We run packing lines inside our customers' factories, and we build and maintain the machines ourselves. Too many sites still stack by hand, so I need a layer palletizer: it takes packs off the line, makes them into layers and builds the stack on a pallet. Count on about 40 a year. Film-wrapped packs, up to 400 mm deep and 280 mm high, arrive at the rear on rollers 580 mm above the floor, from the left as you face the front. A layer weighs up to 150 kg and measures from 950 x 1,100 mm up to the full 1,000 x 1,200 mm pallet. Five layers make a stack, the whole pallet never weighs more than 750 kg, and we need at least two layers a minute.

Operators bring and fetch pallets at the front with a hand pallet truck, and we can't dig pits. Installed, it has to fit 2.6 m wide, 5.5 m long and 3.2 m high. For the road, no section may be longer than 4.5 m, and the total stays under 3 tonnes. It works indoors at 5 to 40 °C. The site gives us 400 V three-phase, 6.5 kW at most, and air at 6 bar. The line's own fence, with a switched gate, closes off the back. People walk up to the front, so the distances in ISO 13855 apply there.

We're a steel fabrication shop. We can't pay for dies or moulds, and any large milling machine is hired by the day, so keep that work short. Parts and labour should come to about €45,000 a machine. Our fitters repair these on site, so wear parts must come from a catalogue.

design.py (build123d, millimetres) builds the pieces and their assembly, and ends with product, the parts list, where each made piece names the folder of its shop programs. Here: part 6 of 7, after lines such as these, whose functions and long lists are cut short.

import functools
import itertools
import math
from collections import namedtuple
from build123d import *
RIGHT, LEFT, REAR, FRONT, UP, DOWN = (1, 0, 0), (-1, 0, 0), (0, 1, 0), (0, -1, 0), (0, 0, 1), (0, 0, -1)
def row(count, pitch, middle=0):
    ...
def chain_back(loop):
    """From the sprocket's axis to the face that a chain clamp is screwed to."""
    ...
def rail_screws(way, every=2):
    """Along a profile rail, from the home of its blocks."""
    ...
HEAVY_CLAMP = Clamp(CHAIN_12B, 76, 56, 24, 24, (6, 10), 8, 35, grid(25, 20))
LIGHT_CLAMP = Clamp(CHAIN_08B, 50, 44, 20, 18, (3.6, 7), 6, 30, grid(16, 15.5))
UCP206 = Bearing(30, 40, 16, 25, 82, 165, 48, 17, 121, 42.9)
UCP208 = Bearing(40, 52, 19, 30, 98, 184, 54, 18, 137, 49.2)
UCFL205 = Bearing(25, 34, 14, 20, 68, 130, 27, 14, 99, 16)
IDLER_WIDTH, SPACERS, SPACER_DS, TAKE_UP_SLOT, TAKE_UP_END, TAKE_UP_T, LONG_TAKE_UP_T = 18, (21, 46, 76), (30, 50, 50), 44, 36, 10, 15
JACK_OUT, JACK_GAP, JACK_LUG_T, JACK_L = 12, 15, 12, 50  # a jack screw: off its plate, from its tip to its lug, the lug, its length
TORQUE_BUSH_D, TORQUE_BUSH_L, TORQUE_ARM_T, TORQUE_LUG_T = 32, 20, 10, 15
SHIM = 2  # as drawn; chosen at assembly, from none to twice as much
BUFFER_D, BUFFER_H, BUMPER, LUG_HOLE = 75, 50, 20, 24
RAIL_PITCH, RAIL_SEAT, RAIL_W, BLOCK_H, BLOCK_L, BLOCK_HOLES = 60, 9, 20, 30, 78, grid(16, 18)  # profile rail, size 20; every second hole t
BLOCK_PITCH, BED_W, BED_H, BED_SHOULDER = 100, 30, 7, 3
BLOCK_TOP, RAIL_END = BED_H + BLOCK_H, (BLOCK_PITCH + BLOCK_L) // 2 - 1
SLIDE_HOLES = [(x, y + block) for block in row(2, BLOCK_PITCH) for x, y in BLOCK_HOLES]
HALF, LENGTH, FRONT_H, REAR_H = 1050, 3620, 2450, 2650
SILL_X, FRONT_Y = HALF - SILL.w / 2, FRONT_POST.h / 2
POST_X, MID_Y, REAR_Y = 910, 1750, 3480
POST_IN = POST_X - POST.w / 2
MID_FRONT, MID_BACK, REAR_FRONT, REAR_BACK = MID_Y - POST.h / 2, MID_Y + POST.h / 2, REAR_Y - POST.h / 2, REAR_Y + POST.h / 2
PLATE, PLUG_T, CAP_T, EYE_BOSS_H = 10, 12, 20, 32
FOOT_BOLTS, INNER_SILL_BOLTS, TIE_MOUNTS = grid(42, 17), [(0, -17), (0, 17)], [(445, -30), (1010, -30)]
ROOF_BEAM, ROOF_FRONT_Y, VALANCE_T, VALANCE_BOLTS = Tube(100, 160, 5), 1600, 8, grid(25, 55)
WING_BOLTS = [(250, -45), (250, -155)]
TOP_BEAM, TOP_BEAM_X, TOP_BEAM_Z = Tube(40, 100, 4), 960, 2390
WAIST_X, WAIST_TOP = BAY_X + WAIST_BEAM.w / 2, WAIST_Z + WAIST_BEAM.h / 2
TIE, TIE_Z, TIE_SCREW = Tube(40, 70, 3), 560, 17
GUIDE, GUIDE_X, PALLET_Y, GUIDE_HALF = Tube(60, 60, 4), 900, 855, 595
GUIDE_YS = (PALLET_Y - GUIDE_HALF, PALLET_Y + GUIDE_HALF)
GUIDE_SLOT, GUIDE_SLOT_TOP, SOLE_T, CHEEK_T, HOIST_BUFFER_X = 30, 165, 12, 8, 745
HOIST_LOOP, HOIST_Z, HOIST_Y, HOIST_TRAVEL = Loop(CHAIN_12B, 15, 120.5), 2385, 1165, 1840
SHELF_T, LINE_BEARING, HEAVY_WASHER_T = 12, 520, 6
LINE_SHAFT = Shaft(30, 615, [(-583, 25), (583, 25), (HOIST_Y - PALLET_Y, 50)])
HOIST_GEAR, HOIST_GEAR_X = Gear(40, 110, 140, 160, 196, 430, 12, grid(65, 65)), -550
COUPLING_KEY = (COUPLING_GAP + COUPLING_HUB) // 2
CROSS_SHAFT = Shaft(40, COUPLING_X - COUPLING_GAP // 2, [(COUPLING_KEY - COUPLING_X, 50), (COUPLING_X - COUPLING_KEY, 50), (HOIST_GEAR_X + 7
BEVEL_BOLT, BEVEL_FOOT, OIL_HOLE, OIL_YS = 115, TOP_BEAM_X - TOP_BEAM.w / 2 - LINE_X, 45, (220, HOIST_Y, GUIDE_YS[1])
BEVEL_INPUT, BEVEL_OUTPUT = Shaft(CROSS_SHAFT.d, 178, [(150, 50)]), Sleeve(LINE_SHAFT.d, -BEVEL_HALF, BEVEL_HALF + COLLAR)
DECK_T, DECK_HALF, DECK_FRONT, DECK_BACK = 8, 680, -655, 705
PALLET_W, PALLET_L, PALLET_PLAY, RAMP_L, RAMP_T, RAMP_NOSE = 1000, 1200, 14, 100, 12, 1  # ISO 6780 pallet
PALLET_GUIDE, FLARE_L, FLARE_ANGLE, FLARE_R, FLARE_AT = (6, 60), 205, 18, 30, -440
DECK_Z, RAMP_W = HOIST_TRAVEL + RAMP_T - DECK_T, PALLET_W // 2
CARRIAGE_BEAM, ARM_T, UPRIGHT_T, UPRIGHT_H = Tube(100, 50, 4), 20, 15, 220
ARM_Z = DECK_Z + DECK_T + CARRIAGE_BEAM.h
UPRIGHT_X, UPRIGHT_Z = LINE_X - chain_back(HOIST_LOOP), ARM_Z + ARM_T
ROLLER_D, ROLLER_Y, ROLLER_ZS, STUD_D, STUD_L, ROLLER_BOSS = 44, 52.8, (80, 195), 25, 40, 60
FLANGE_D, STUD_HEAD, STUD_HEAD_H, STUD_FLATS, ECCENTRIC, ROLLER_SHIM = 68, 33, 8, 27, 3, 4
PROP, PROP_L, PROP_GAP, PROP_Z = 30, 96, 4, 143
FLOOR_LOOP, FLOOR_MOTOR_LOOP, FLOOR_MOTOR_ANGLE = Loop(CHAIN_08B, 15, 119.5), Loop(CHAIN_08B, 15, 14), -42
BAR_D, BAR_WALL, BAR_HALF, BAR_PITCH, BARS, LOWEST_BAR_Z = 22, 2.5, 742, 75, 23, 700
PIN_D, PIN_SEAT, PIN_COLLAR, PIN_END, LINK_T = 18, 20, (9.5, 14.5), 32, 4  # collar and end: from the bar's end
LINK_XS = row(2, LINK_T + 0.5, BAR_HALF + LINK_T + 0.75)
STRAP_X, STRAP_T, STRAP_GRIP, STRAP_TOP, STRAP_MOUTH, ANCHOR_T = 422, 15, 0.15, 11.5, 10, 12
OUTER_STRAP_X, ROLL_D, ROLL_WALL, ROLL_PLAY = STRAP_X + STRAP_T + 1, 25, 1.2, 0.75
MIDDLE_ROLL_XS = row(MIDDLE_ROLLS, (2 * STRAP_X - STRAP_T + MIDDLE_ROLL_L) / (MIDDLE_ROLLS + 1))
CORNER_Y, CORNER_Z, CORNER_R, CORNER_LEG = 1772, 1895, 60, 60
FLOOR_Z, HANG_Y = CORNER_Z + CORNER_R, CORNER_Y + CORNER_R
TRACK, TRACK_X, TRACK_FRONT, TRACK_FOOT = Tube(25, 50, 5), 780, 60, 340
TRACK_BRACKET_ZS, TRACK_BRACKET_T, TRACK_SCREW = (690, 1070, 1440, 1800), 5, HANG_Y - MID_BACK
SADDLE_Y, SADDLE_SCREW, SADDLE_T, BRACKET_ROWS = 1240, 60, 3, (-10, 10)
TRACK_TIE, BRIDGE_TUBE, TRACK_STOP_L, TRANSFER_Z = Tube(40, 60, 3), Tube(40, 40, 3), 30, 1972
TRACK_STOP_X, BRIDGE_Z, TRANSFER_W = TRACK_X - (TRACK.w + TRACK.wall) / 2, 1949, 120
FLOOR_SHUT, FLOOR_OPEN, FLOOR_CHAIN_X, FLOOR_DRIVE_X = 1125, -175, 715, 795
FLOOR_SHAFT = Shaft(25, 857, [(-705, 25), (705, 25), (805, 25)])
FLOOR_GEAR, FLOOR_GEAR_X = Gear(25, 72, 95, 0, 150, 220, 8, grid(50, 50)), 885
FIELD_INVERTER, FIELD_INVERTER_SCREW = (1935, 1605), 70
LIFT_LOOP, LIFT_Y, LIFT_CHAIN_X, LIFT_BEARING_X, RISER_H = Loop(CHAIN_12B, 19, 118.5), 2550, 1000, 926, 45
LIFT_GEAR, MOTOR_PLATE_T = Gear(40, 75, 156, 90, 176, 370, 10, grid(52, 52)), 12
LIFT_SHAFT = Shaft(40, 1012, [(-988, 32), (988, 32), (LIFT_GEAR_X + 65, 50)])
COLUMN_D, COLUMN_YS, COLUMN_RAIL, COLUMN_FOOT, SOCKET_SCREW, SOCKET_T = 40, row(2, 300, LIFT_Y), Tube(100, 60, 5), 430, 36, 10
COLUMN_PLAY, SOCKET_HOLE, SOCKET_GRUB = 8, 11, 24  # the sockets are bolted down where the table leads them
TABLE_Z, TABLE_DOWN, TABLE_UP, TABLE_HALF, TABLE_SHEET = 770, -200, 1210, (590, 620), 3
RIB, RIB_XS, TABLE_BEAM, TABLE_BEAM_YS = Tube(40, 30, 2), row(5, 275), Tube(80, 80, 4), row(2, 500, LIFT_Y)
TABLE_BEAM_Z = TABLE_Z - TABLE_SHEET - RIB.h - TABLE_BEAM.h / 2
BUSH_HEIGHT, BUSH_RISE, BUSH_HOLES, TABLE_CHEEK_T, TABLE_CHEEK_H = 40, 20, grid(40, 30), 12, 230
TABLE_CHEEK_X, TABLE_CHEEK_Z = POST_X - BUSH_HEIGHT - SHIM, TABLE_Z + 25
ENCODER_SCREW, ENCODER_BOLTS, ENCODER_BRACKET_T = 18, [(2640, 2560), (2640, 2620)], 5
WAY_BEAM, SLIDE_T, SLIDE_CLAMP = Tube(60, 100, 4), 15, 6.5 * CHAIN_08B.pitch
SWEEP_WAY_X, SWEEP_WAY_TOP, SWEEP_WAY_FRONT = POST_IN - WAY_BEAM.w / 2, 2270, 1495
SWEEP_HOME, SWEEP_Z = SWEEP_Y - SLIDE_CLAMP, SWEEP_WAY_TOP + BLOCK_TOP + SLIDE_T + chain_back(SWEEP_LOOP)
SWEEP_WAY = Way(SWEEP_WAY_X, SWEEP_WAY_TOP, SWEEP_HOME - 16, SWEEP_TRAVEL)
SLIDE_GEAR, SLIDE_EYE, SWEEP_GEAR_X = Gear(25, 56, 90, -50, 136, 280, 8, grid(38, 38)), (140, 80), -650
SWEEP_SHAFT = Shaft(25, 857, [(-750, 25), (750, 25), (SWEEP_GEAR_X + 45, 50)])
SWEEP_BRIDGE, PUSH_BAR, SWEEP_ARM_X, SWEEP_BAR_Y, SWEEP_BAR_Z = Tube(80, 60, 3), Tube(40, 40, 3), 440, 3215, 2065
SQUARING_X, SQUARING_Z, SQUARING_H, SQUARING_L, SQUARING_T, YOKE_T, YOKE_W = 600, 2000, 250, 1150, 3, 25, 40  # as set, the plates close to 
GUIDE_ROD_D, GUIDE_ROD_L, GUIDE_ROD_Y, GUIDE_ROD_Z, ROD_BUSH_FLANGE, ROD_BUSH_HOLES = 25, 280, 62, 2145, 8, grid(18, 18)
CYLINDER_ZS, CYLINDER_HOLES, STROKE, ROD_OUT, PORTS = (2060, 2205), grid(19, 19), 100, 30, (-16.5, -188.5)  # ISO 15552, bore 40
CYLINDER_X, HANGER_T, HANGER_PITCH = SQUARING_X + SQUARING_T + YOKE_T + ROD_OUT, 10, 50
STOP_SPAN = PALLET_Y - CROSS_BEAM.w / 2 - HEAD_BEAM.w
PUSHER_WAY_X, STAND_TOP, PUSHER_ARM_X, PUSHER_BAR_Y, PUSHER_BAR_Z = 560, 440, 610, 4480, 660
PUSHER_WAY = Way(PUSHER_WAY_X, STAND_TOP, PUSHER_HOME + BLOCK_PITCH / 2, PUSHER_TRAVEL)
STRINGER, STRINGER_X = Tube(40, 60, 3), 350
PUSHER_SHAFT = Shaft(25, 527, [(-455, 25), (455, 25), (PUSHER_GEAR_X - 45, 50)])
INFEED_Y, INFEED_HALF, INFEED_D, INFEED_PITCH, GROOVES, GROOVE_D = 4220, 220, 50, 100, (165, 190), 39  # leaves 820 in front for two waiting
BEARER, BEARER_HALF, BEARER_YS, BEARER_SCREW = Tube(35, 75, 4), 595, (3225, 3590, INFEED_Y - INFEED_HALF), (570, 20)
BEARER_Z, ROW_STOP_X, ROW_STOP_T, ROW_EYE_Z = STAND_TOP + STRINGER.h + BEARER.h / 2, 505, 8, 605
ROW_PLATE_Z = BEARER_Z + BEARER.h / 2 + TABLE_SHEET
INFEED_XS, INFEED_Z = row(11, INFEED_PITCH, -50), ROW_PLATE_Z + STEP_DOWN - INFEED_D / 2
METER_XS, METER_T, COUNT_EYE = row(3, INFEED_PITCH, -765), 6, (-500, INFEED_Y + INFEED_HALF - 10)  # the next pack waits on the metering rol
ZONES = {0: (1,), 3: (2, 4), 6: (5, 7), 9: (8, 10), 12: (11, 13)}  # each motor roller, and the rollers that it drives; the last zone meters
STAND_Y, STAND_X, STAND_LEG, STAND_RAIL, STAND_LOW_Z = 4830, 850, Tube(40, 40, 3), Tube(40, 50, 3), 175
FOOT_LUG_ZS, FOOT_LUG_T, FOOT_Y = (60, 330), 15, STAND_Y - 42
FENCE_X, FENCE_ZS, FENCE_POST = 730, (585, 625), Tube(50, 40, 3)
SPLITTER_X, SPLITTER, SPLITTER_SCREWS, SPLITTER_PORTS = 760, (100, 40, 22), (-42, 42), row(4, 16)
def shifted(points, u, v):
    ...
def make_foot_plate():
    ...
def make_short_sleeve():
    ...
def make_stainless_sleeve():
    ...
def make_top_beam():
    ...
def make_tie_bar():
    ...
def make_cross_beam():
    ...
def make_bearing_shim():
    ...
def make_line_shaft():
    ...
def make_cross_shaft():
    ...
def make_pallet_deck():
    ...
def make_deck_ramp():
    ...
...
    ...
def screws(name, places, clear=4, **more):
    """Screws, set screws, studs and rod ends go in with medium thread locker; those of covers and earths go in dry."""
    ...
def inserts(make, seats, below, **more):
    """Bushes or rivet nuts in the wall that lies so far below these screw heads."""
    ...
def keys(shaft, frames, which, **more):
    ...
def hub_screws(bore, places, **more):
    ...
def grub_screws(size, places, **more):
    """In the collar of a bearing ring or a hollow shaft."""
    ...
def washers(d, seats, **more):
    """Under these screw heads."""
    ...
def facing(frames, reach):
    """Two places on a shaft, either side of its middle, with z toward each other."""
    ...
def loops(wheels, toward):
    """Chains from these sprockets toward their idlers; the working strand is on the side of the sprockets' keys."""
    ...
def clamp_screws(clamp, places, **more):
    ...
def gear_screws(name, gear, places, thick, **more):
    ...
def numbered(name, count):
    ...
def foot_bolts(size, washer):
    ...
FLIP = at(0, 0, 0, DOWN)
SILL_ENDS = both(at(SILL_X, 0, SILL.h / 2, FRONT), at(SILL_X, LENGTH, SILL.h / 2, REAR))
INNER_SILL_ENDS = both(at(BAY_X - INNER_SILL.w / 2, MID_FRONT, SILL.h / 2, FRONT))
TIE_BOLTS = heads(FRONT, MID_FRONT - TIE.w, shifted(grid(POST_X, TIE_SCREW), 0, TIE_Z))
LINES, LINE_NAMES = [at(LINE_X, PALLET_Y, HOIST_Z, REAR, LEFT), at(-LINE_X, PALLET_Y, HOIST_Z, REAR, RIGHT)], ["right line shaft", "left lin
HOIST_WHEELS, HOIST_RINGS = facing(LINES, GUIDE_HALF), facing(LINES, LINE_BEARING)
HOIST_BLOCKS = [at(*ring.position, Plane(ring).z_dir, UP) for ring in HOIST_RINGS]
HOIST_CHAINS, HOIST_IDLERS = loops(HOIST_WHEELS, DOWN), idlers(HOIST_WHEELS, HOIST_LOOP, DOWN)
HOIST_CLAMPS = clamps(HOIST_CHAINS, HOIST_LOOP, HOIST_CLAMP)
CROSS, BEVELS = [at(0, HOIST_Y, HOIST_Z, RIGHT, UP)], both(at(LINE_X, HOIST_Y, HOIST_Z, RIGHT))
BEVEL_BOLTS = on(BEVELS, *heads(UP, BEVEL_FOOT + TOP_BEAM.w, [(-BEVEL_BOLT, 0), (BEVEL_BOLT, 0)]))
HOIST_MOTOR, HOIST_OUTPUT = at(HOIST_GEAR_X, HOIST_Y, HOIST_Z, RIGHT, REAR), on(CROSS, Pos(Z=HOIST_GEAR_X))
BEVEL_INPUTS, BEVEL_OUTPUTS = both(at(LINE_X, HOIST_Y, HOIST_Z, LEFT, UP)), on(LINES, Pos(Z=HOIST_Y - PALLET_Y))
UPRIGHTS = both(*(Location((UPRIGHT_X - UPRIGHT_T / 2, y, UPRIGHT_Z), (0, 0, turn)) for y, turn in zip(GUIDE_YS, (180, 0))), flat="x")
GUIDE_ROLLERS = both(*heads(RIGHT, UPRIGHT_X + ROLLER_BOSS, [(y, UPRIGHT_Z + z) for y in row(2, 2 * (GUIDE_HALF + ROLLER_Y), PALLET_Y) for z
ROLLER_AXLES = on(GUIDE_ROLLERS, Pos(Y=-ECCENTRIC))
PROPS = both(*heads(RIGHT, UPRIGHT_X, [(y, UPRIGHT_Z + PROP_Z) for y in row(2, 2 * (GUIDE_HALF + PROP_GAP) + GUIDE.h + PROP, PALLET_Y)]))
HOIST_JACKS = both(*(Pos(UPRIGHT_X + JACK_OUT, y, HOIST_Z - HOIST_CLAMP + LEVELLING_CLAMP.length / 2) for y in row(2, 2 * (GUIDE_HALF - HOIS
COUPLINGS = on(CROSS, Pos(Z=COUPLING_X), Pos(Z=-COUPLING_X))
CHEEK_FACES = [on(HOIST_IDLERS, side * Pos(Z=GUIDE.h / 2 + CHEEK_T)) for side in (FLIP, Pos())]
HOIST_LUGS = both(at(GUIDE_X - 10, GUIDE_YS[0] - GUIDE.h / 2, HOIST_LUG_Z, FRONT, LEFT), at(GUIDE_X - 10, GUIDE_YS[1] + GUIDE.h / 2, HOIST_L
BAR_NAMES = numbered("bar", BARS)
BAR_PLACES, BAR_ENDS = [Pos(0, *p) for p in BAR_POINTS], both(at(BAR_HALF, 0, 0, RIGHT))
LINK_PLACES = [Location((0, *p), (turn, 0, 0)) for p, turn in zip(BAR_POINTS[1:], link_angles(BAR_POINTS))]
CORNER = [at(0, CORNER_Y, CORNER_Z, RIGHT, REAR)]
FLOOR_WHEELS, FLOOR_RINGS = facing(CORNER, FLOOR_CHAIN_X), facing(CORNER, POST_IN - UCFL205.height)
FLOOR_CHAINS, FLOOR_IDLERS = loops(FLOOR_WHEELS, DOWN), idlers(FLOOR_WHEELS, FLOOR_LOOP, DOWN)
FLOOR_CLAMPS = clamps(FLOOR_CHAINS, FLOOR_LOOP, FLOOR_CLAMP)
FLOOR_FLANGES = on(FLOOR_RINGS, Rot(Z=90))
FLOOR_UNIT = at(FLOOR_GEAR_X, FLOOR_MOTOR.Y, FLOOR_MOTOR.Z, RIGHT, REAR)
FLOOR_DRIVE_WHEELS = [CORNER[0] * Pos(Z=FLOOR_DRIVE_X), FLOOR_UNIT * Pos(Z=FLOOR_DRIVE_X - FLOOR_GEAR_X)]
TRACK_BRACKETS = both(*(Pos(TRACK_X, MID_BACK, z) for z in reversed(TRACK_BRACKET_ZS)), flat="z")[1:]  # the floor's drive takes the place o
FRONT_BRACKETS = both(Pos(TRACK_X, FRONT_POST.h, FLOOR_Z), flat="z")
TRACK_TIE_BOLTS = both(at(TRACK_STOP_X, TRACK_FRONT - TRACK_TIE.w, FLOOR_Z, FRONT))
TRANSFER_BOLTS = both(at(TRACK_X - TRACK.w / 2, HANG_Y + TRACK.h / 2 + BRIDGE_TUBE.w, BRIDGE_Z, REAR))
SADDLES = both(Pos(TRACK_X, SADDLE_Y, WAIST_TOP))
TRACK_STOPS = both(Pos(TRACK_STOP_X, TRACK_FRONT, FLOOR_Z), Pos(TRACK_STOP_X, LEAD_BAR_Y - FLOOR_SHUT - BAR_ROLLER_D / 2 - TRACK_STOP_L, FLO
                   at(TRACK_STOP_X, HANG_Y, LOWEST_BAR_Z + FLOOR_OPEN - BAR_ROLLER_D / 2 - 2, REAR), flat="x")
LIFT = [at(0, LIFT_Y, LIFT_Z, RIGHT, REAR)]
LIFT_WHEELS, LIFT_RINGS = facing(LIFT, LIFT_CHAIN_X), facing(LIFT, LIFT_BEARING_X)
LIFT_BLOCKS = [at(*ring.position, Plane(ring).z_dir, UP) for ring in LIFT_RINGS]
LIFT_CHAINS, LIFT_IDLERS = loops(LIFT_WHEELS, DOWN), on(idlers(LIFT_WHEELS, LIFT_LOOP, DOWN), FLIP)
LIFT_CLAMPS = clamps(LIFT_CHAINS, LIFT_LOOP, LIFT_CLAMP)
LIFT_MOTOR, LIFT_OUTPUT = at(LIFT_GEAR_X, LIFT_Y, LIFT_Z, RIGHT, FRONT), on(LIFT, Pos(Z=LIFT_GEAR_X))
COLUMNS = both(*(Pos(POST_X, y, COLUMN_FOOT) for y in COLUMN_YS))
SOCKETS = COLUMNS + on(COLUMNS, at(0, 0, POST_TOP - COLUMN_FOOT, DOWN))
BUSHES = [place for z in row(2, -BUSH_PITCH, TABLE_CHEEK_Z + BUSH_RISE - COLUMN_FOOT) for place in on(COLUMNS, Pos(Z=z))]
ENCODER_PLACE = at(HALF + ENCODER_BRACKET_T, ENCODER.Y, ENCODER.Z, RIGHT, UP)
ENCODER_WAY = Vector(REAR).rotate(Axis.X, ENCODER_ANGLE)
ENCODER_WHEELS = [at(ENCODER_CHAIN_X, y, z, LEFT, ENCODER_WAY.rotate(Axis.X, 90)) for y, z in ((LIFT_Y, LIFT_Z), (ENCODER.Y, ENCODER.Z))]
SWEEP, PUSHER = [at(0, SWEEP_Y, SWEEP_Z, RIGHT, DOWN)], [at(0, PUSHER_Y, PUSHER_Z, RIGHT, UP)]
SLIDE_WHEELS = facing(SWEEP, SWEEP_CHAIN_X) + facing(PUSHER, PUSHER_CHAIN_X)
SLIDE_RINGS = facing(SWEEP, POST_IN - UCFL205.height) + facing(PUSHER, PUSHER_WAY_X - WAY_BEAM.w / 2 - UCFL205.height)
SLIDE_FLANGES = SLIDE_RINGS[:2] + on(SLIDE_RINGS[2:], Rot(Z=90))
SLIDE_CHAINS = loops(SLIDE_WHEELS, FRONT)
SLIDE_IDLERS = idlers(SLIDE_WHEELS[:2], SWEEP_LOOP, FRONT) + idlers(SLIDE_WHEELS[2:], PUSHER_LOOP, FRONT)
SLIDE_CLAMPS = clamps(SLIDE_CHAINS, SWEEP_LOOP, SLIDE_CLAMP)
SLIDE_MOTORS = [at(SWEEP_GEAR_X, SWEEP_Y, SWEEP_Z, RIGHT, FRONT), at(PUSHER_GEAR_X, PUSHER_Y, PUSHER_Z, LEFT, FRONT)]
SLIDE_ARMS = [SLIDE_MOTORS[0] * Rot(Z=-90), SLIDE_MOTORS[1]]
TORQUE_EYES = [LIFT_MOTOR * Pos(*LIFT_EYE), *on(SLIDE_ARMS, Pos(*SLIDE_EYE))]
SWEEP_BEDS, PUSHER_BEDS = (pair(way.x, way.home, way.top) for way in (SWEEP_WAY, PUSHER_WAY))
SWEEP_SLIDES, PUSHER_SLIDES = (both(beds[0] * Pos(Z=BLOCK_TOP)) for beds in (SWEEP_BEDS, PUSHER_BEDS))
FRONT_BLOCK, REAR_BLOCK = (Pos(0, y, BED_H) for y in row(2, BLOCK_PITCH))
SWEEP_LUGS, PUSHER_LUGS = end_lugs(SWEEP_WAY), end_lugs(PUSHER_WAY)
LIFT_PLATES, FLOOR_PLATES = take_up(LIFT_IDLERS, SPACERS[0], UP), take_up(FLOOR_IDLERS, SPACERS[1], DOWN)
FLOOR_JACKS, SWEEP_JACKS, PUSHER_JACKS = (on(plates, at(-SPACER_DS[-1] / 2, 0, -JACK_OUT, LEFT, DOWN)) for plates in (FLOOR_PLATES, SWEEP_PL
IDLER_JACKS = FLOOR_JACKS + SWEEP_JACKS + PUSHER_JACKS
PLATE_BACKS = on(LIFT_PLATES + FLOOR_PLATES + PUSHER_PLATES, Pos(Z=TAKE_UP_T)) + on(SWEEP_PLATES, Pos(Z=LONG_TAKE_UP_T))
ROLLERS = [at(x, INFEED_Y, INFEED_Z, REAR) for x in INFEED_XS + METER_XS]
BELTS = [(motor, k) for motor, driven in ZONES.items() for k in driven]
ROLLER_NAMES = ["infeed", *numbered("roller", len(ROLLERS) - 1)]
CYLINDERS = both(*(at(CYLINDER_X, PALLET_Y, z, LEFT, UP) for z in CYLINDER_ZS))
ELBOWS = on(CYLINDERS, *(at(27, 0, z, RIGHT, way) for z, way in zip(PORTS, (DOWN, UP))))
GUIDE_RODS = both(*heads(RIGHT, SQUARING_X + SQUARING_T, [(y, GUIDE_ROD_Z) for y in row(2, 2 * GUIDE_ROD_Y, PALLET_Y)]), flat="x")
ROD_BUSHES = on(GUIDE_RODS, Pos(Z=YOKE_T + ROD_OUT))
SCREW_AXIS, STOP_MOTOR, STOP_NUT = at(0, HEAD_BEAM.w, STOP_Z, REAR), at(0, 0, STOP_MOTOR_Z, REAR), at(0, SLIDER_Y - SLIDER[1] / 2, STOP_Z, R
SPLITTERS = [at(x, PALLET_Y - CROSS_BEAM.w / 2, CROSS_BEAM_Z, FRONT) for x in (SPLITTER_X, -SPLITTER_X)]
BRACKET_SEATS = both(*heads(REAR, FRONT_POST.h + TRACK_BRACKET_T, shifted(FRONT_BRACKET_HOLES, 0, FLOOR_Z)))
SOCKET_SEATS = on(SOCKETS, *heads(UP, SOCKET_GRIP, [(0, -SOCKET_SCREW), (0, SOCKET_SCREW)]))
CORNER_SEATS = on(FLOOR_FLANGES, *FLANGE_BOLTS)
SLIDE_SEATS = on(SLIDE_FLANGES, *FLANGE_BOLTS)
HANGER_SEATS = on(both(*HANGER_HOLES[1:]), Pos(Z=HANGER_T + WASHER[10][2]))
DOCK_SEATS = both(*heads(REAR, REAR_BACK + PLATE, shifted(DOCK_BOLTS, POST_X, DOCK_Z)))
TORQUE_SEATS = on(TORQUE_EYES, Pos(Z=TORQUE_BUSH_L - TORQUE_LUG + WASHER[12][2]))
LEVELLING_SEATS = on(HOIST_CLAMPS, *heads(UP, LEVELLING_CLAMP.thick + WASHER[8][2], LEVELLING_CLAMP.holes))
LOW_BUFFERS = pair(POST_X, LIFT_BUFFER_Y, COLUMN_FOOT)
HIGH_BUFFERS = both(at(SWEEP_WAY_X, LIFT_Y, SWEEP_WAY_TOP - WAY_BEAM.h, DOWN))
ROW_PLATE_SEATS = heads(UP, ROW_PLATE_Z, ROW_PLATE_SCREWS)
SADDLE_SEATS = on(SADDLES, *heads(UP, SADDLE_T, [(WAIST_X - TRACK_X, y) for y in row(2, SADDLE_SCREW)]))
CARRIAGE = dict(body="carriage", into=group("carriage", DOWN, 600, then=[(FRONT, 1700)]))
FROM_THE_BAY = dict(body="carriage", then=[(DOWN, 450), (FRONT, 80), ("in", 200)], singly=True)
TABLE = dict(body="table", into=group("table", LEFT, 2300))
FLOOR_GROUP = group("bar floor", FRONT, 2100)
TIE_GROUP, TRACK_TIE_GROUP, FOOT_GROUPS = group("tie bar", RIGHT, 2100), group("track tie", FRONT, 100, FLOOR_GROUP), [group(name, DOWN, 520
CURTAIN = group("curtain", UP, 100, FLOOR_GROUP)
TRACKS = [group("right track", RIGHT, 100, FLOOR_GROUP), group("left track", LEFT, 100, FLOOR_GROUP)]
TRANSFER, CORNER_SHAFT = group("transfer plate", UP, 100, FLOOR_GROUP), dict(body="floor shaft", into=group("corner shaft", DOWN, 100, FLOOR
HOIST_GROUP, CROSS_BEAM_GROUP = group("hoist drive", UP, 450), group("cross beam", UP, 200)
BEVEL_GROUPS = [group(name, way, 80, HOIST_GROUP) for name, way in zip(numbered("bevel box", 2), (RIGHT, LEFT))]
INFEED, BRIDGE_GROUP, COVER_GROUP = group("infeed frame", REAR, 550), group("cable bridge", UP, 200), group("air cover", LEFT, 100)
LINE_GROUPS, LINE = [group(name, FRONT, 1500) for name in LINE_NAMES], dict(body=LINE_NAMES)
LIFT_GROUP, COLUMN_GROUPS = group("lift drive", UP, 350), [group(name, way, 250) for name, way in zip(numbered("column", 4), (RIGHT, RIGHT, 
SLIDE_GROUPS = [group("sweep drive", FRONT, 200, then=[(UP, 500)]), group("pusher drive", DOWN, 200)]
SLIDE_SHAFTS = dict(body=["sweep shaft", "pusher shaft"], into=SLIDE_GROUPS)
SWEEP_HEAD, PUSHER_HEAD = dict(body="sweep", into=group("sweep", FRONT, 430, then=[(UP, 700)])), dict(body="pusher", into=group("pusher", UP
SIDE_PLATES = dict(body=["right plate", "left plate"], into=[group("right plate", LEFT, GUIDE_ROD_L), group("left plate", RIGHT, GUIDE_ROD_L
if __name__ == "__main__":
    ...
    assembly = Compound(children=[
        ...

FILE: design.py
        *fit(make_foot_lug, [p for z in FOOT_LUG_ZS for p in pair(STAND_X, FOOT_Y, z)], FRONT, into=INFEED, weld=[make_stand_leg]),  # Foot lug
        *fit(make_stringer_prop, pair(STRINGER_X, REAR_Y, STAND_TOP), into=INFEED, weld=[make_infeed_cross_beam]),  # Stringer prop
        *fit(make_stringer, pair(STRINGER_X, 0, STAND_TOP + STRINGER.h / 2), into=INFEED, weld=[make_stringer_prop, make_stand_rail]),  # Stringer
        *fit(make_pusher_motor_plate, TORQUE_EYES[2], LEFT, into=INFEED, weld=[make_stringer]),  # Pusher motor plate
        *fit(make_infeed_bearer, [*(Pos(0, y, BEARER_Z) for y in BEARER_YS), Location((0, INFEED_Y + INFEED_HALF, BEARER_Z), (0, 0, 180))], into=INFEED, weld=[make_stringer]),  # Infeed bearer
        *inserts(rivet_nut(6), ROW_PLATE_SEATS, TABLE_SHEET, into=INFEED, crimp=[make_infeed_bearer]),  # Rivet nut M6
        *fit(make_row_stop, Pos(ROW_STOP_X, INFEED_Y), into=INFEED, weld=[make_infeed_bearer]),  # Row stop
        *fit(make_fence_post, pair(FENCE_X, STAND_Y, 0), into=INFEED, weld=[make_stand_rail]),  # Fence post
        *fit(make_fence_rod, [Pos(0, STAND_Y, z) for z in FENCE_ZS], REAR, into=INFEED, weld=[make_fence_post]),  # Fence rod
        *fit(make_heavy_washer, DOCK_SEATS, "axis", 20),  # Heavy washer
        *screws("ISO4017 M12x30", on(DOCK_SEATS, Pos(Z=HEAVY_WASHER_T))),  # Bolt M12x30
        *fit(make_levelling_foot, pair(STAND_X, FOOT_Y, 0), into=FOOT_GROUPS),  # Levelling foot
        *fit(standard("ISO4032 M16"), on(pair(STAND_X, FOOT_Y, FOOT_LUG_ZS[0]), FLIP), UP, 530, into=FOOT_GROUPS),  # Nut M16
        *fit(standard("ISO4032 M16"), pair(STAND_X, FOOT_Y, FOOT_LUG_ZS[1] + FOOT_LUG_T), UP, 240),  # Nut M16
        *fit(make_foot_plate, SILL_ENDS, "axis", 30),  # Foot plate
        *screws("ISO4017 M10x20", on(SILL_ENDS, *heads(UP, PLATE, FOOT_BOLTS))),  # Bolt M10x20
        *screws("ISO4762 M8x10", on(INNER_SILL_ENDS, *heads(UP, 0, INNER_SILL_BOLTS))),  # Cap screw M8x10
        *fit(make_tie_mount, heads(UP, REAR_H, shifted(TIE_MOUNTS, 0, ROOF_FRONT_Y)), UP, 20),  # Tie mount
        *screws("ISO4017 M10x20", both(*heads(FRONT, REAR_BACK, shifted(WING_BOLTS, POST_IN, REAR_H)))),  # Bolt M10x20
        *fit(make_eye_bolt, on(pair(SILL_X, FRONT_Y, FRONT_H) + pair(POST_X, REAR_Y, REAR_H + EYE_BOSS_H), Rot(Z=20)), UP, 40),  # Eye bolt
        *fit(make_bumper, on(HOIST_LUGS + SWEEP_LUGS, at(0, PLATE / 2, LUG_HOLE, REAR)), "axis", 20, then=[("in", 60)], singly=True),  # Bumper
        *fit(make_bumper, on(PUSHER_LUGS, at(0, PLATE / 2, LUG_HOLE, REAR)), "axis", 20, then=[("out", 60)], singly=True),  # Bumper

        *fit(make_lead_bar, BAR_PLACES[0], LEFT, body=BAR_NAMES[0], into=CURTAIN),  # Lead bar
        *fit(make_floor_bar, BAR_PLACES[1:], LEFT, body=BAR_NAMES[1:], into=CURTAIN),  # Floor bar
        *fit(make_floor_anchor, pair(FLOOR_CHAIN_X, HANG_Y - BAR_D / 2, LOWEST_BAR_Z), FRONT, 30, BAR_NAMES[-1], CURTAIN, weld=[make_floor_bar]),  # Floor anchor
        *fit(make_middle_roll, on(BAR_PLACES[:-1], *(Pos(X=x) for x in reversed(MIDDLE_ROLL_XS))), LEFT, 1200, BAR_NAMES[:-1], CURTAIN),  # Middle roll
        *fit(make_strap_link, on(LINK_PLACES[::2], *pair(STRAP_X, 0, 0)), "out", 340, BAR_NAMES[1::2], CURTAIN, press=[make_floor_bar]),  # Strap link
        *fit(make_strap_link, on(LINK_PLACES[1:-1:2], *pair(OUTER_STRAP_X, 0, 0)), "out", 340, BAR_NAMES[2:-1:2], CURTAIN, press=[make_floor_bar]),  # Strap link
        *fit(make_short_roll, on([BAR_PLACES[0], BAR_PLACES[-2]], *pair(OUTER_STRAP_X, 0, 0)), "out", 340, [BAR_NAMES[0], BAR_NAMES[-2]], CURTAIN),  # Short roll
        *fit(make_outer_roll, on(BAR_PLACES[:-1], Pos(), Rot(Z=180)), "out", 310, BAR_NAMES[:-1], CURTAIN),  # Outer roll
        *fit(make_floor_link, on(LINK_PLACES[::2], *pair(LINK_XS[0], 0, 0)), "out", 20, BAR_NAMES[1::2], CURTAIN),  # Floor link
        *fit(make_floor_link, on(LINK_PLACES[1::2], *pair(LINK_XS[1], 0, 0)), "out", 20, BAR_NAMES[2::2], CURTAIN),  # Floor link
        *fit(make_bar_pin, on(BAR_PLACES[:-1], *BAR_ENDS), "out", 60, BAR_NAMES[:-1], CURTAIN, press=[make_lead_bar, make_floor_bar, make_floor_link]),  # Bar pin
        *fit(make_anchor_pin, on(BAR_PLACES[-1:], *BAR_ENDS), "out", 60, BAR_NAMES[-1], CURTAIN, press=[make_floor_bar, make_floor_link]),  # Anchor pin
        *fit(make_bar_roller, on(BAR_PLACES, *both(at(BAR_HALF + PIN_COLLAR[1], 0, 0, RIGHT))), "out", 20, BAR_NAMES, CURTAIN, press=[make_bar_pin, make_anchor_pin]),  # Bar roller
        *fit(make_floor_shaft, CORNER, **CORNER_SHAFT),  # Floor shaft
        *keys(FLOOR_SHAFT, CORNER, (0, 1), **CORNER_SHAFT),  # Key 8x7x25
        *fit(make_floor_sprocket, FLOOR_WHEELS, "out", 200, **CORNER_SHAFT),  # Floor sprocket
        *hub_screws(25, FLOOR_WHEELS, **CORNER_SHAFT),  # Set screw M6x8
        *fit(make_track_corner, [Pos(TRACK_X, CORNER_Y, CORNER_Z), at(-TRACK_X, CORNER_Y, CORNER_Z, REAR, LEFT)], into=TRACKS),  # Track corner
        *fit(make_level_track, both(Pos(TRACK_X, 0, FLOOR_Z), flat="z"), FRONT, into=TRACKS, weld=[make_track_corner]),  # Level track
        *fit(make_upright_track, both(Pos(TRACK_X, HANG_Y)), DOWN, into=TRACKS, weld=[make_track_corner]),  # Upright track
        *fit(make_track_stop, TRACK_STOPS, "in", 40, into=TRACKS, weld=[make_level_track, make_upright_track]),  # Track stop
        *fit(make_take_up_plate, FLOOR_PLATES, FRONT, into=TRACKS, weld=[make_upright_track]),  # Take up plate
        *fit(make_jack_lug, FLOOR_JACKS, "in", into=TRACKS, weld=[make_take_up_plate]),  # Jack lug
        *fit(make_track_tie, Pos(0, TRACK_FRONT - TRACK_TIE.w / 2, FLOOR_Z), into=TRACK_TIE_GROUP),  # Track tie
        *fit(make_short_sleeve, TRACK_TIE_BOLTS, "axis", 45, into=TRACK_TIE_GROUP, weld=[make_track_tie]),  # Short sleeve
        *screws("ISO4017 M8x50", TRACK_TIE_BOLTS, into=FLOOR_GROUP),  # Bolt M8x50
        *fit(make_transfer_tube, Pos(0, HANG_Y + (TRACK.h + BRIDGE_TUBE.w) / 2, BRIDGE_Z), into=TRANSFER),  # Transfer tube
        *fit(make_stainless_sleeve, TRANSFER_BOLTS, "axis", 45, into=TRANSFER, weld=[make_transfer_tube]),  # Stainless sleeve
        *fit(make_transfer_plate, Pos(0, LIFT_Y - TABLE_HALF[1] - 5 - TRANSFER_W / 2, TRANSFER_Z), into=TRANSFER, weld=[make_transfer_tube]),  # Transfer plate
        *screws("ISO4017 M8x50", TRANSFER_BOLTS, into=FLOOR_GROUP),  # Bolt M8x50
        *keys(FLOOR_SHAFT, CORNER, (2,), body="floor shaft", into=FLOOR_GROUP),  # Key 8x7x25
        *fit(make_floor_sprocket, FLOOR_DRIVE_WHEELS[0], RIGHT, 100, "floor shaft", FLOOR_GROUP),  # Floor sprocket
        *hub_screws(25, FLOOR_DRIVE_WHEELS[:1], body="floor shaft", into=FLOOR_GROUP),  # Set screw M6x8
        *fit(make_flange_bearing, FLOOR_FLANGES, "out", 60, into=FLOOR_GROUP),  # Flange bearing
        *fit(make_flange_bearing_ring, FLOOR_RINGS, "unit", body="floor shaft", into=FLOOR_GROUP),  # Flange bearing ring
        *grub_screws(UCFL205, FLOOR_RINGS, body="floor shaft", into=FLOOR_GROUP),  # Set screw M6x6
        *washers(12, CORNER_SEATS),  # Washer M12
        *screws("ISO4017 M12x30", CORNER_SEATS),  # Bolt M12x30
        *fit(make_front_track_bracket, FRONT_BRACKETS),  # Front track bracket
        *screws("ISO4017 M8x16", BRACKET_SEATS, then=[(UP, 100)], singly=True),  # Bolt M8x16
        *screws("ISO4017 M5x10", on(TRACK_BRACKETS + FRONT_BRACKETS, *heads(RIGHT, TRACK_BRACKET_T, [(TRACK_SCREW, v) for v in BRACKET_ROWS]))),  # Bolt M5x10
        *fit(make_track_saddle, SADDLES),  # Track saddle
        *screws("ISO7380 M5x8", on(SADDLES, *heads(RIGHT, SADDLE_T, [(y, FLOOR_Z - WAIST_TOP) for y in row(2, 2 * SADDLE_SCREW)])), 50, singly=True),  # Button screw M5x8
        *screws("ISO4017 M8x20", SADDLE_SEATS, 50, singly=True),  # Bolt M8x20
        *fit(make_tie_bar, Pos(0, MID_FRONT - TIE.w / 2, TIE_Z), into=TIE_GROUP),  # Tie bar
        *fit(make_short_sleeve, TIE_BOLTS, "axis", 45, into=TIE_GROUP, weld=[make_tie_bar]),  # Short sleeve
        *screws("ISO4017 M8x50", TIE_BOLTS),  # Bolt M8x50
        *fit(make_floor_gearmotor, FLOOR_UNIT, RIGHT, 300),  # Floor gearmotor
        *fit(make_floor_output, FLOOR_UNIT, "unit", body="floor motor"),  # Floor output
        *gear_screws("ISO4017 M8x20", FLOOR_GEAR, [FLOOR_UNIT], PLATE, then=[(REAR, 300)], singly=True),  # Bolt M8x20
        *keys(FLOOR_SHAFT, [FLOOR_UNIT * Pos(Z=-FLOOR_GEAR_X)], (2,), body="floor motor"),  # Key 8x7x25
        *fit(make_floor_sprocket, FLOOR_DRIVE_WHEELS[1], LEFT, 40, "floor motor"),  # Floor sprocket
        *hub_screws(25, FLOOR_DRIVE_WHEELS[1:], body="floor motor"),  # Set screw M6x8
        *fit(make_floor_motor_chain, FLOOR_DRIVE_WHEELS[0] * Rot(Z=FLOOR_MOTOR_ANGLE), "wound"),  # Floor motor chain
        *fit(make_field_inverter, at(FLOOR_GEAR_X, *FIELD_INVERTER, RIGHT), RIGHT, 200),  # Field inverter
        *screws("ISO4762 M6x20", heads(LEFT, FLOOR_GEAR_X - PLATE, [(y, FIELD_INVERTER[1]) for y in row(2, 2 * FIELD_INVERTER_SCREW, FIELD_INVERTER[0])])),  # Cap screw M6x20

        *fit(make_pallet_deck, Pos(0, PALLET_Y, DECK_Z), **CARRIAGE),  # Pallet deck
        *fit(make_deck_ramp, pair(RAMP_W / 2, PALLET_Y + DECK_FRONT, HOIST_TRAVEL), FRONT, 120, **CARRIAGE, weld=[make_pallet_deck]),  # Deck ramp
        *fit(make_carriage_side_beam, pair(DECK_HALF - CARRIAGE_BEAM.w / 2, PALLET_Y, ARM_Z - CARRIAGE_BEAM.h / 2), **CARRIAGE, weld=[make_pallet_deck]),  # Carriage side beam
        *fit(make_carriage_rear_beam, Pos(0, PALLET_Y + DECK_BACK - CARRIAGE_BEAM.w / 2, ARM_Z - CARRIAGE_BEAM.h / 2), **CARRIAGE, weld=[make_pallet_deck, make_carriage_side_beam]),  # Carriage rear beam
        *fit(make_pallet_guide, both(Pos((PALLET_W + PALLET_PLAY + PALLET_GUIDE[0]) / 2, PALLET_Y, DECK_Z + DECK_T + PALLET_GUIDE[1] / 2), flat="z"), **CARRIAGE, weld=[make_pallet_deck]),  # Pallet guide
        *fit(make_carriage_arm, both(*(Pos(UPRIGHT_X, y, ARM_Z) for y in GUIDE_YS)), **CARRIAGE, weld=[make_carriage_side_beam, make_carriage_rear_beam]),  # Carriage arm
        *fit(make_carriage_upright, UPRIGHTS, **CARRIAGE, weld=[make_carriage_arm]),  # Carriage upright
        *fit(make_roller_boss, ROLLER_AXLES, "out", **CARRIAGE, weld=[make_carriage_upright]),  # Roller boss
        *fit(make_jack_lug, HOIST_JACKS, "out", **CARRIAGE, weld=[make_carriage_upright]),  # Jack lug
        *screws("ISO4032 M8", on(HOIST_JACKS, Pos(Z=JACK_GAP + JACK_LUG_T)), **CARRIAGE),  # Nut M8

        *screws(f"ISO4017 M8x{JACK_L}", on(HOIST_JACKS, Pos(Z=JACK_L)), **CARRIAGE),  # Bolt M8x50
        *fit(make_cross_shaft, CROSS, body="cross shaft", into=HOIST_GROUP),  # Cross shaft
        *keys(CROSS_SHAFT, CROSS, (0, 1), body="cross shaft", into=HOIST_GROUP),  # Key 12x8x50
        *keys(CROSS_SHAFT, CROSS, (2,), body="cross shaft", into=HOIST_GROUP),  # Key 12x8x100
        *fit(make_hoist_gearmotor, HOIST_MOTOR, LEFT, 420, into=HOIST_GROUP),  # Hoist gearmotor
        *fit(make_hoist_output, HOIST_OUTPUT, "unit", body="cross shaft", into=HOIST_GROUP),  # Hoist output
        *grub_screws(sleeve_of(HOIST_GEAR), HOIST_OUTPUT, body="cross shaft", into=HOIST_GROUP),  # Set screw M6x6
        *fit(make_jaw_coupling, COUPLINGS, "out", 80, "cross shaft", HOIST_GROUP),  # Jaw coupling
        *fit(make_bevel_gearbox, BEVELS, into=BEVEL_GROUPS),  # Bevel gearbox
        *fit(make_bevel_output, BEVEL_OUTPUTS, "unit", body=LINE_NAMES, into=BEVEL_GROUPS),  # Bevel output
        *fit(make_bevel_input, BEVEL_INPUTS, "unit", body="cross shaft", into=BEVEL_GROUPS),  # Bevel input
        *keys(BEVEL_INPUT, BEVEL_INPUTS, (0,), body="cross shaft", into=BEVEL_GROUPS),  # Key 12x8x50
        *screws("ISO4026 M6x8", on(COUPLINGS, *heads(RIGHT, key_top(CROSS_SHAFT.d) + 8, [(0, -COUPLING_KEY), (0, COUPLING_KEY)])), 20, body="cross shaft", into=HOIST_GROUP),  # Set screw M6x8
        *screws("ISO4017 M12x60", BEVEL_BOLTS),  # Bolt M12x60
        *fit(make_line_shaft, LINES, body=LINE_NAMES, into=LINE_GROUPS),  # Line shaft
        *keys(LINE_SHAFT, LINES, (2,), body=LINE_NAMES, into=LINE_GROUPS),  # Key 8x7x50
        *grub_screws(BEVEL_OUTPUT, BEVEL_OUTPUTS, **LINE),  # Set screw M6x6
        *fit(make_hoist_pillow_block, HOIST_BLOCKS, "back", 122),  # Hoist pillow block
        *fit(make_hoist_bearing_ring, HOIST_RINGS, "unit", **LINE),  # Hoist bearing ring
        *grub_screws(UCP206, HOIST_RINGS, **LINE),  # Set screw M6x6
        *keys(LINE_SHAFT, LINES, (0, 1), **LINE),  # Key 8x7x25
        *fit(make_hoist_sprocket, HOIST_WHEELS, "back", 52, **LINE),  # Hoist sprocket
        *hub_screws(30, HOIST_WHEELS, **LINE),  # Set screw M6x8
        *fit(make_bearing_shim, HOIST_BLOCKS, "axis", 60, then=[(DOWN, 150), ("in", 350)], singly=True),  # Bearing shim
        *fit(make_heavy_washer, on(HOIST_BLOCKS, *foot_bolts(UCP206, 0)), UP, 30),  # Heavy washer
        *screws("ISO4017 M12x40", on(HOIST_BLOCKS, *foot_bolts(UCP206, HEAVY_WASHER_T))),  # Bolt M12x40
        *fit(make_heavy_washer, on([HOIST_MOTOR], *heads(DOWN, -MOTOR_PLATE_T, HOIST_GEAR.holes)), "axis", 20),  # Heavy washer
        *gear_screws("ISO4017 M12x40", HOIST_GEAR, [HOIST_MOTOR], MOTOR_PLATE_T + HEAVY_WASHER_T),  # Bolt M12x40
        *fit(make_white_plug, both(at(TOP_BEAM_X + TOP_BEAM.w / 2, OIL_YS[0], HOIST_Z, RIGHT)), "axis", 20, snap=[make_top_beam]),  # White plug
        *fit(make_hole_plug, both(*heads(RIGHT, TOP_BEAM_X + TOP_BEAM.w / 2, [(y, HOIST_Z) for y in OIL_YS[1:]])), "axis", 20, snap=[make_top_beam]),  # Hole plug

        *fit(make_table_beam, [Pos(0, y, TABLE_BEAM_Z) for y in TABLE_BEAM_YS], **TABLE),  # Table beam
        *fit(make_table_cheek, pair(TABLE_CHEEK_X - TABLE_CHEEK_T / 2, LIFT_Y, TABLE_CHEEK_Z), "out", **TABLE, weld=[make_table_beam]),  # Table cheek
        *fit(make_table_arm, both(Pos(TABLE_CHEEK_X, LIFT_Y + chain_back(LIFT_LOOP) + UPRIGHT_T / 2, TABLE_CHEEK_Z)), "out", **TABLE, weld=[make_table_cheek]),  # Table arm
        *fit(make_table_rib, [Pos(x, LIFT_Y, TABLE_Z - TABLE_SHEET - RIB.h / 2) for x in RIB_XS], **TABLE, weld=[make_table_beam]),  # Table rib
        *fit(make_table_top, Pos(0, LIFT_Y, TABLE_Z), **TABLE, weld=[make_table_rib]),  # Table top
        *fit(make_lift_column, COLUMNS, into=COLUMN_GROUPS),  # Lift column
        *fit(make_ball_bush, BUSHES, DOWN, 520, "table", 2 * COLUMN_GROUPS, singly=True),  # Ball bush
        *fit(make_column_socket, SOCKETS, "back", 50, into=2 * COLUMN_GROUPS),  # Column socket
        *screws("ISO4026 M8x10", on(SOCKETS, at(COLUMN_D / 2 + 10, 0, SOCKET_GRUB, RIGHT)), into=2 * COLUMN_GROUPS),  # Set screw M8x10
        *fit(make_bush_shim, BUSHES, [UP, DOWN], 190, "table", then=[("in", 200)], singly=True),  # Bush shim
        *screws("ISO4017 M10x30", on(BUSHES, *heads(LEFT, -BUSH_HEIGHT - SHIM - TABLE_CHEEK_T, BUSH_HOLES)), body="table"),  # Bolt M10x30
        *washers(8, SOCKET_SEATS),  # Washer M8
        *screws("ISO4017 M8x20", SOCKET_SEATS),  # Bolt M8x20
        *fit(make_lift_shaft, LIFT, body="lift shaft", into=LIFT_GROUP),  # Lift shaft
        *keys(LIFT_SHAFT, LIFT, (2,), body="lift shaft", into=LIFT_GROUP),  # Key 12x8x50
        *fit(make_lift_gearmotor, LIFT_MOTOR, LEFT, 350, into=LIFT_GROUP),  # Lift gearmotor
        *fit(make_lift_output, LIFT_OUTPUT, "unit", body="lift shaft", into=LIFT_GROUP),  # Lift output
        *grub_screws(sleeve_of(LIFT_GEAR), LIFT_OUTPUT, body="lift shaft", into=LIFT_GROUP),  # Set screw M6x6
        *fit(make_lift_torque_arm, LIFT_MOTOR, LEFT, 220, into=LIFT_GROUP),  # Lift torque arm
        *fit(make_torque_bush, TORQUE_EYES[0], "back", 30, into=LIFT_GROUP, press=[make_lift_torque_arm]),  # Torque bush
        *gear_screws("ISO4017 M10x25", LIFT_GEAR, [LIFT_MOTOR], TORQUE_ARM_T, into=LIFT_GROUP),  # Bolt M10x25
        *fit(make_lift_pillow_block, LIFT_BLOCKS, "out", 140, into=LIFT_GROUP),  # Lift pillow block
        *fit(make_lift_bearing_ring, LIFT_RINGS, "unit", body="lift shaft", into=LIFT_GROUP),  # Lift bearing ring
        *grub_screws(UCP208, LIFT_RINGS, body="lift shaft", into=LIFT_GROUP),  # Set screw M6x6
        *keys(LIFT_SHAFT, LIFT, (0, 1), body="lift shaft", into=LIFT_GROUP),  # Key 12x8x32
        *fit(make_lift_sprocket, LIFT_WHEELS, "out", 60, "lift shaft", LIFT_GROUP),  # Lift sprocket
        *hub_screws(40, LIFT_WHEELS, body="lift shaft", into=LIFT_GROUP),  # Set screw M6x8
        *fit(make_encoder_stub, on(LIFT, Pos(Z=LIFT_SHAFT.half)), RIGHT, 20, "lift shaft", LIFT_GROUP),  # Encoder stub
        *screws("ISO7089 M16", on(LIFT_BLOCKS, *foot_bolts(UCP208, 0))),  # Washer M16
        *screws("ISO4017 M16x45", on(LIFT_BLOCKS, *foot_bolts(UCP208, WASHER[16][2]))),  # Bolt M16x45
        *washers(12, TORQUE_SEATS[:1], then=[(DOWN, 50), (RIGHT, 150), (REAR, 300)]),  # Washer M12
        *screws("ISO4017 M12x35", TORQUE_SEATS[:1], then=[(DOWN, 50), (RIGHT, 150), (REAR, 300)]),  # Bolt M12x35
        *fit(make_encoder, ENCODER_PLACE, RIGHT),  # Encoder
        *fit(make_encoder_shaft, ENCODER_PLACE, "unit", body="encoder"),  # Encoder shaft
        *screws("ISO4762 M4x12", on([ENCODER_PLACE], *heads(DOWN, -ENCODER_BRACKET_T, [(-ENCODER_SCREW, 0), (ENCODER_SCREW, 0)]))),  # Cap screw M4x12
        *fit(make_small_sprocket, ENCODER_WHEELS, [RIGHT, LEFT], 30, ["lift shaft", "encoder"]),  # Small sprocket
        *hub_screws(12, ENCODER_WHEELS, body=["lift shaft", "encoder"]),  # Set screw M5x8
        *fit(make_small_chain, loops(ENCODER_WHEELS[:1], ENCODER_WAY), "wound"),  # Small chain

        *fit(make_sweep_rail, on(SWEEP_BEDS, Pos(Z=BED_H)), UP, 5, then=[("in", 100)]),  # Sweep rail
        *fit(make_sweep_block, on(SWEEP_BEDS, REAR_BLOCK), "unit", body="sweep"),  # Sweep block
        *fit(make_sweep_block, on(SWEEP_BEDS, FRONT_BLOCK), "unit", body="sweep"),  # Sweep block
        *fit(make_pusher_rail, on(PUSHER_BEDS, Pos(Z=BED_H)), UP, 5, then=[("out", 55), (UP, 250)]),  # Pusher rail
        *fit(make_pusher_block, on(PUSHER_BEDS, REAR_BLOCK), "unit", body="pusher"),  # Pusher block
        *fit(make_pusher_block, on(PUSHER_BEDS, FRONT_BLOCK), "unit", body="pusher"),  # Pusher block
        *screws("ISO4762 M5x16", on(SWEEP_BEDS, *heads(UP, BED_H + RAIL_SEAT, rail_screws(SWEEP_WAY))), 12, then=[("in", 100)]),  # Cap screw M5x16
        *screws("ISO4762 M5x16", on(PUSHER_BEDS, *heads(UP, BED_H + RAIL_SEAT, rail_screws(PUSHER_WAY))), 12, then=[("out", 100)], singly=True),  # Cap screw M5x16
        *fit(make_sweep_shaft, SWEEP, body="sweep shaft", into=SLIDE_GROUPS[0]),  # Sweep shaft
        *keys(SWEEP_SHAFT, SWEEP, (2,), body="sweep shaft", into=SLIDE_GROUPS[0]),  # Key 8x7x50
        *keys(SWEEP_SHAFT, SWEEP, (0, 1), body="sweep shaft", into=SLIDE_GROUPS[0]),  # Key 8x7x25
        *fit(make_pusher_shaft, PUSHER, body="pusher shaft", into=SLIDE_GROUPS[1]),  # Pusher shaft
        *keys(PUSHER_SHAFT, PUSHER, (2,), body="pusher shaft", into=SLIDE_GROUPS[1]),  # Key 8x7x50
        *keys(PUSHER_SHAFT, PUSHER, (0, 1), body="pusher shaft", into=SLIDE_GROUPS[1]),  # Key 8x7x25
        *fit(make_slide_gearmotor, SLIDE_MOTORS, "back", 400, into=SLIDE_GROUPS),  # Slide gearmotor
        *fit(make_slide_output, on(SLIDE_MOTORS, Rot(Z=90)), "unit", **SLIDE_SHAFTS),  # Slide output
        *grub_screws(sleeve_of(SLIDE_GEAR), on(SLIDE_MOTORS, Rot(Z=90)), **SLIDE_SHAFTS),  # Set screw M6x6
        *fit(make_slide_torque_arm, SLIDE_ARMS, "back", 260, into=SLIDE_GROUPS),  # Slide torque arm
        *fit(make_torque_bush, TORQUE_EYES[1:], "back", 30, into=SLIDE_GROUPS, press=[make_slide_torque_arm]),  # Torque bush
        *gear_screws("ISO4017 M8x20", SLIDE_GEAR, SLIDE_MOTORS, TORQUE_ARM_T, into=SLIDE_GROUPS),  # Bolt M8x20
        *fit(make_slide_sprocket, SLIDE_WHEELS, "out", 140, **SLIDE_SHAFTS),  # Slide sprocket
        *hub_screws(25, SLIDE_WHEELS, **SLIDE_SHAFTS),  # Set screw M6x8
        *fit(make_flange_bearing, SLIDE_FLANGES, "out", 60, into=SLIDE_GROUPS),  # Flange bearing
        *fit(make_flange_bearing_ring, SLIDE_RINGS, "unit", **SLIDE_SHAFTS),  # Flange bearing ring
        *grub_screws(UCFL205, SLIDE_RINGS, **SLIDE_SHAFTS),  # Set screw M6x6
        *washers(12, SLIDE_SEATS, singly=True),  # Washer M12
        *screws("ISO4017 M12x30", SLIDE_SEATS, singly=True),  # Bolt M12x30
        *washers(12, TORQUE_SEATS[1:]),  # Washer M12
        *screws("ISO4017 M12x35", TORQUE_SEATS[1:]),  # Bolt M12x35
        *fit(make_sweep_bridge, Pos(0, SWEEP_HOME, SWEEP_WAY_TOP + BLOCK_TOP - SWEEP_BRIDGE.h / 2), **SWEEP_HEAD),  # Sweep bridge
        *fit(make_sweep_slide, SWEEP_SLIDES, **SWEEP_HEAD, weld=[make_sweep_bridge]),  # Sweep slide
        *fit(make_sweep_arm, pair(SWEEP_ARM_X, SWEEP_BAR_Y, SWEEP_BAR_Z), DOWN, **SWEEP_HEAD, weld=[make_sweep_bridge]),  # Sweep arm
        *fit(make_push_bar, Pos(0, SWEEP_BAR_Y, SWEEP_BAR_Z), FRONT, **SWEEP_HEAD, weld=[make_sweep_arm]),  # Push bar
        *fit(make_push_bar, Pos(0, PUSHER_BAR_Y, PUSHER_BAR_Z), **PUSHER_HEAD),  # Push bar
        *fit(make_pusher_arm, pair(PUSHER_ARM_X, PUSHER_BAR_Y, PUSHER_BAR_Z), REAR, **PUSHER_HEAD, weld=[make_push_bar]),  # Pusher arm
        *fit(make_pusher_slide, PUSHER_SLIDES, DOWN, **PUSHER_HEAD, weld=[make_pusher_arm]),  # Pusher slide
        *screws("ISO4762 M5x20", on(SWEEP_SLIDES, *heads(UP, SLIDE_T, SLIDE_HOLES)), 2, body="sweep", then=[(FRONT, 250)]),  # Cap screw M5x20
        *screws("ISO4762 M5x20", on(PUSHER_SLIDES, *heads(UP, SLIDE_T, SLIDE_HOLES)), body="pusher"),  # Cap screw M5x20

        *fit(make_short_spacer, on(HOIST_IDLERS, Pos(), FLIP), UP, 60),  # Short spacer
        *fit(make_hoist_idler, HOIST_IDLERS, "in", 250, numbered("hoist idler", 4)),  # Hoist idler
        *fit(make_hoist_idler_ring, HOIST_IDLERS, "unit"),  # Hoist idler ring
        *fit(make_idler_washer, CHEEK_FACES[0] + CHEEK_FACES[1], "axis", 10, then=[("in", 200)]),  # Idler washer
        *screws("ISO4017 M16x110", on(CHEEK_FACES[0], Pos(Z=HEAVY_WASHER_T)), then=[("in", 200)]),  # Bolt M16x110
        *screws("ISO4032 M16", on(CHEEK_FACES[1], Pos(Z=HEAVY_WASHER_T))),  # Nut M16
        *fit(make_short_spacer, on(LIFT_IDLERS, FLIP), "back", 30),  # Short spacer
        *fit(make_middle_spacer, on(FLOOR_IDLERS + SLIDE_IDLERS[2:], FLIP), "back", 30),  # Middle spacer
        *fit(make_long_spacer, on(SLIDE_IDLERS[:2], FLIP), "back", 30, then=[(REAR, 300)]),  # Long spacer
        *fit(make_lift_idler, LIFT_IDLERS, "axis", 30, numbered("lift idler", 2)),  # Lift idler
        *fit(make_lift_idler_ring, LIFT_IDLERS, "unit"),  # Lift idler ring
        *fit(make_floor_idler, FLOOR_IDLERS, "axis", 30, numbered("floor idler", 2)),  # Floor idler
        *fit(make_floor_idler_ring, FLOOR_IDLERS, "unit"),  # Floor idler ring
        *fit(make_slide_idler, SLIDE_IDLERS, "axis", 30, numbered("sweep idler", 2) + numbered("pusher idler", 2), then=[(REAR, 200)], singly=True),  # Slide idler
        *fit(make_slide_idler_ring, SLIDE_IDLERS, "unit"),  # Slide idler ring
        *screws("ISO4017 M16x80", on(LIFT_IDLERS, Pos(Z=IDLER_WIDTH / 2))),  # Bolt M16x80
        *screws("ISO4017 M16x100", on(FLOOR_IDLERS + SLIDE_IDLERS[2:], Pos(Z=IDLER_WIDTH / 2))),  # Bolt M16x100
        *screws("ISO4017 M16x140", on(SLIDE_IDLERS[:2], Pos(Z=IDLER_WIDTH / 2)), then=[(REAR, 300)]),  # Bolt M16x140
        *fit(make_idler_washer, PLATE_BACKS[:2], "axis", 35, then=[(UP, 60), ("in", 150), (REAR, 300)], singly=True),  # Idler washer
        *fit(make_idler_washer, PLATE_BACKS[2:], "axis", 35, then=[(UP, 40)], singly=True),  # Idler washer
        *screws("ISO4032 M16", on(PLATE_BACKS[:2], Pos(Z=HEAVY_WASHER_T)), then=[(UP, 60), ("in", 100)], singly=True),  # Nut M16
        *screws("ISO4032 M16", on(PLATE_BACKS[2:], Pos(Z=HEAVY_WASHER_T)), then=[(UP, 60)], singly=True),  # Nut M16
        *screws("ISO4032 M8", on(IDLER_JACKS, Pos(Z=JACK_GAP + JACK_LUG_T)), then=[("in", 200), (DOWN, 150)], singly=True),  # Nut M8
        *screws(f"ISO4017 M8x{JACK_L}", on(IDLER_JACKS, Pos(Z=JACK_L)), then=[("in", 200), (DOWN, 150)], singly=True),  # Bolt M8x50
        *fit(make_buffer, both(*heads(UP, SOLE_T, [(HOIST_BUFFER_X, y) for y in GUIDE_YS])) + LOW_BUFFERS + HIGH_BUFFERS, "axis", 20, then=[("in", 150)], singly=True),  # Buffer
        *fit(make_hoist_chain, HOIST_CHAINS, "wound"),  # Hoist chain
        *fit(make_lift_chain, LIFT_CHAINS, "wound"),  # Lift chain
        *fit(make_floor_chain, FLOOR_CHAINS, "wound"),  # Floor chain
        *fit(make_sweep_chain, SLIDE_CHAINS[:2], "wound"),  # Sweep chain
        *fit(make_pusher_chain, SLIDE_CHAINS[2:], "wound"),  # Pusher chain
        *fit(make_levelling_clamp, HOIST_CLAMPS, "axis", 20, **FROM_THE_BAY),  # Levelling clamp
        *washers(8, LEVELLING_SEATS, **FROM_THE_BAY),  # Washer M8
        *screws("ISO4017 M8x35", LEVELLING_SEATS, 2, **FROM_THE_BAY),  # Bolt M8x35
        *fit(make_heavy_chain_clamp, LIFT_CLAMPS, "axis", 20, "table", singly=True),  # Heavy chain clamp
        *clamp_screws(HEAVY_CLAMP, LIFT_CLAMPS, body="table", then=[(DOWN, 25)], singly=True),  # Bolt M8x35
        *fit(make_prop_block, PROPS, "axis", 100, "carriage"),  # Prop block
        *screws("ISO4017 M16x110", on(PROPS, Pos(Z=PROP_L)), body="carriage"),  # Bolt M16x110
        *fit(shims(12, ROLLER_SHIM), ROLLER_AXLES, "axis", 70, "carriage"),  # Shims M12
        *fit(make_guide_roller, GUIDE_ROLLERS, [FRONT, REAR, FRONT, REAR], 30, "carriage", singly=True),  # Guide roller
        *fit(make_roller_stud, GUIDE_ROLLERS, "axis", 70, "carriage"),  # Roller stud
        *screws("ISO4017 M12x70", on(ROLLER_AXLES, Pos(Z=STUD_L + STUD_HEAD_H)), body="carriage"),  # Bolt M12x70
        *fit(make_light_chain_clamp, FLOOR_CLAMPS + SLIDE_CLAMPS, "axis", 15, [BAR_NAMES[-1], "sweep", "pusher"], then=[("in", 50)], singly=True),  # Light chain clamp
        *clamp_screws(LIGHT_CLAMP, FLOOR_CLAMPS + SLIDE_CLAMPS, body=[BAR_NAMES[-1], "sweep", "pusher"]),  # Bolt M6x30
        *fit(make_motor_roller, [ROLLERS[k] for k in ZONES], body=[ROLLER_NAMES[k] for k in ZONES]),  # Motor roller
        *fit(make_motor_roller_stator, [ROLLERS[k] for k in ZONES], "unit"),  # Motor roller stator
        *fit(make_infeed_roller, [ROLLERS[k] for _, k in BELTS], body=[ROLLER_NAMES[k] for _, k in BELTS]),  # Infeed roller
        *fit(make_infeed_axle, [ROLLERS[k] for _, k in BELTS], "unit"),  # Infeed axle
        *fit(make_round_belt, [ROLLERS[k] * Pos(Z=GROOVES[k % 2]) for k in map(min, BELTS)], "wound"),  # Round belt
        *screws("ISO4017 M8x16", on(facing(ROLLERS[:len(INFEED_XS)], INFEED_HALF + BEARER.wall), FLIP), 35),  # Bolt M8x16
        *screws("ISO4017 M8x20", on(facing(ROLLERS[len(INFEED_XS):], INFEED_HALF + METER_T), FLIP)),  # Bolt M8x20
        *fit(make_row_plate, Pos(Z=ROW_PLATE_Z), UP, 150, then=[(REAR, 1700)]),  # Row plate
        *screws("ISO7380 M6x20", ROW_PLATE_SEATS),  # Button screw M6x20

        *fit(make_cylinder_hanger, both(Pos(CYLINDER_X, PALLET_Y)), FRONT, 150),  # Cylinder hanger
        *washers(10, HANGER_SEATS),  # Washer M10
        *screws("ISO4017 M10x25", HANGER_SEATS),  # Bolt M10x25
        *fit(make_air_cylinder, CYLINDERS, "out", 70),  # Air cylinder
        *fit(make_piston_rod, CYLINDERS, "unit", body=SIDE_PLATES["body"]),  # Piston rod
        *screws("ISO4762 M6x20", on(CYLINDERS, *heads(UP, HANGER_T, CYLINDER_HOLES)), 60),  # Cap screw M6x20
        *fit(make_air_elbow, ELBOWS, UP, 15, then=[(FRONT, 150)], singly=True),  # Air elbow
        *fit(make_rod_bush, ROD_BUSHES, "axis", 30),  # Rod bush
        *screws("ISO4762 M5x16", on(ROD_BUSHES, *heads(UP, ROD_BUSH_FLANGE, ROD_BUSH_HOLES)), 110),  # Cap screw M5x16
        *fit(make_air_splitter, SPLITTERS),  # Air splitter
        *screws("ISO4762 M5x30", on(SPLITTERS, *heads(UP, SPLITTER[2], [(u, 0) for u in SPLITTER_SCREWS]))),  # Cap screw M5x30
        *fit(make_squaring_plate, both(Pos(SQUARING_X, PALLET_Y, SQUARING_Z)), **SIDE_PLATES),  # Squaring plate
        *fit(make_rod_yoke, both(Pos(SQUARING_X + SQUARING_T, PALLET_Y)), "out", **SIDE_PLATES, weld=[make_squaring_plate]),  # Rod yoke
        *fit(make_yoke_wing, GUIDE_RODS, "axis", **SIDE_PLATES, weld=[make_squaring_plate, make_rod_yoke]),  # Yoke wing
        *fit(make_guide_rod, GUIDE_RODS, "axis", **SIDE_PLATES),  # Guide rod
        *screws("ISO4026 M8x12", on(GUIDE_RODS, at(0, GUIDE_ROD_D / 2 + 12, YOKE_T / 2, REAR)), **SIDE_PLATES),  # Set screw M8x12
        *fit(make_screw_bush, SCREW_AXIS * at(0, 0, STOP_SPAN, DOWN), "axis", 15, press=[make_cross_beam]),  # Screw bush
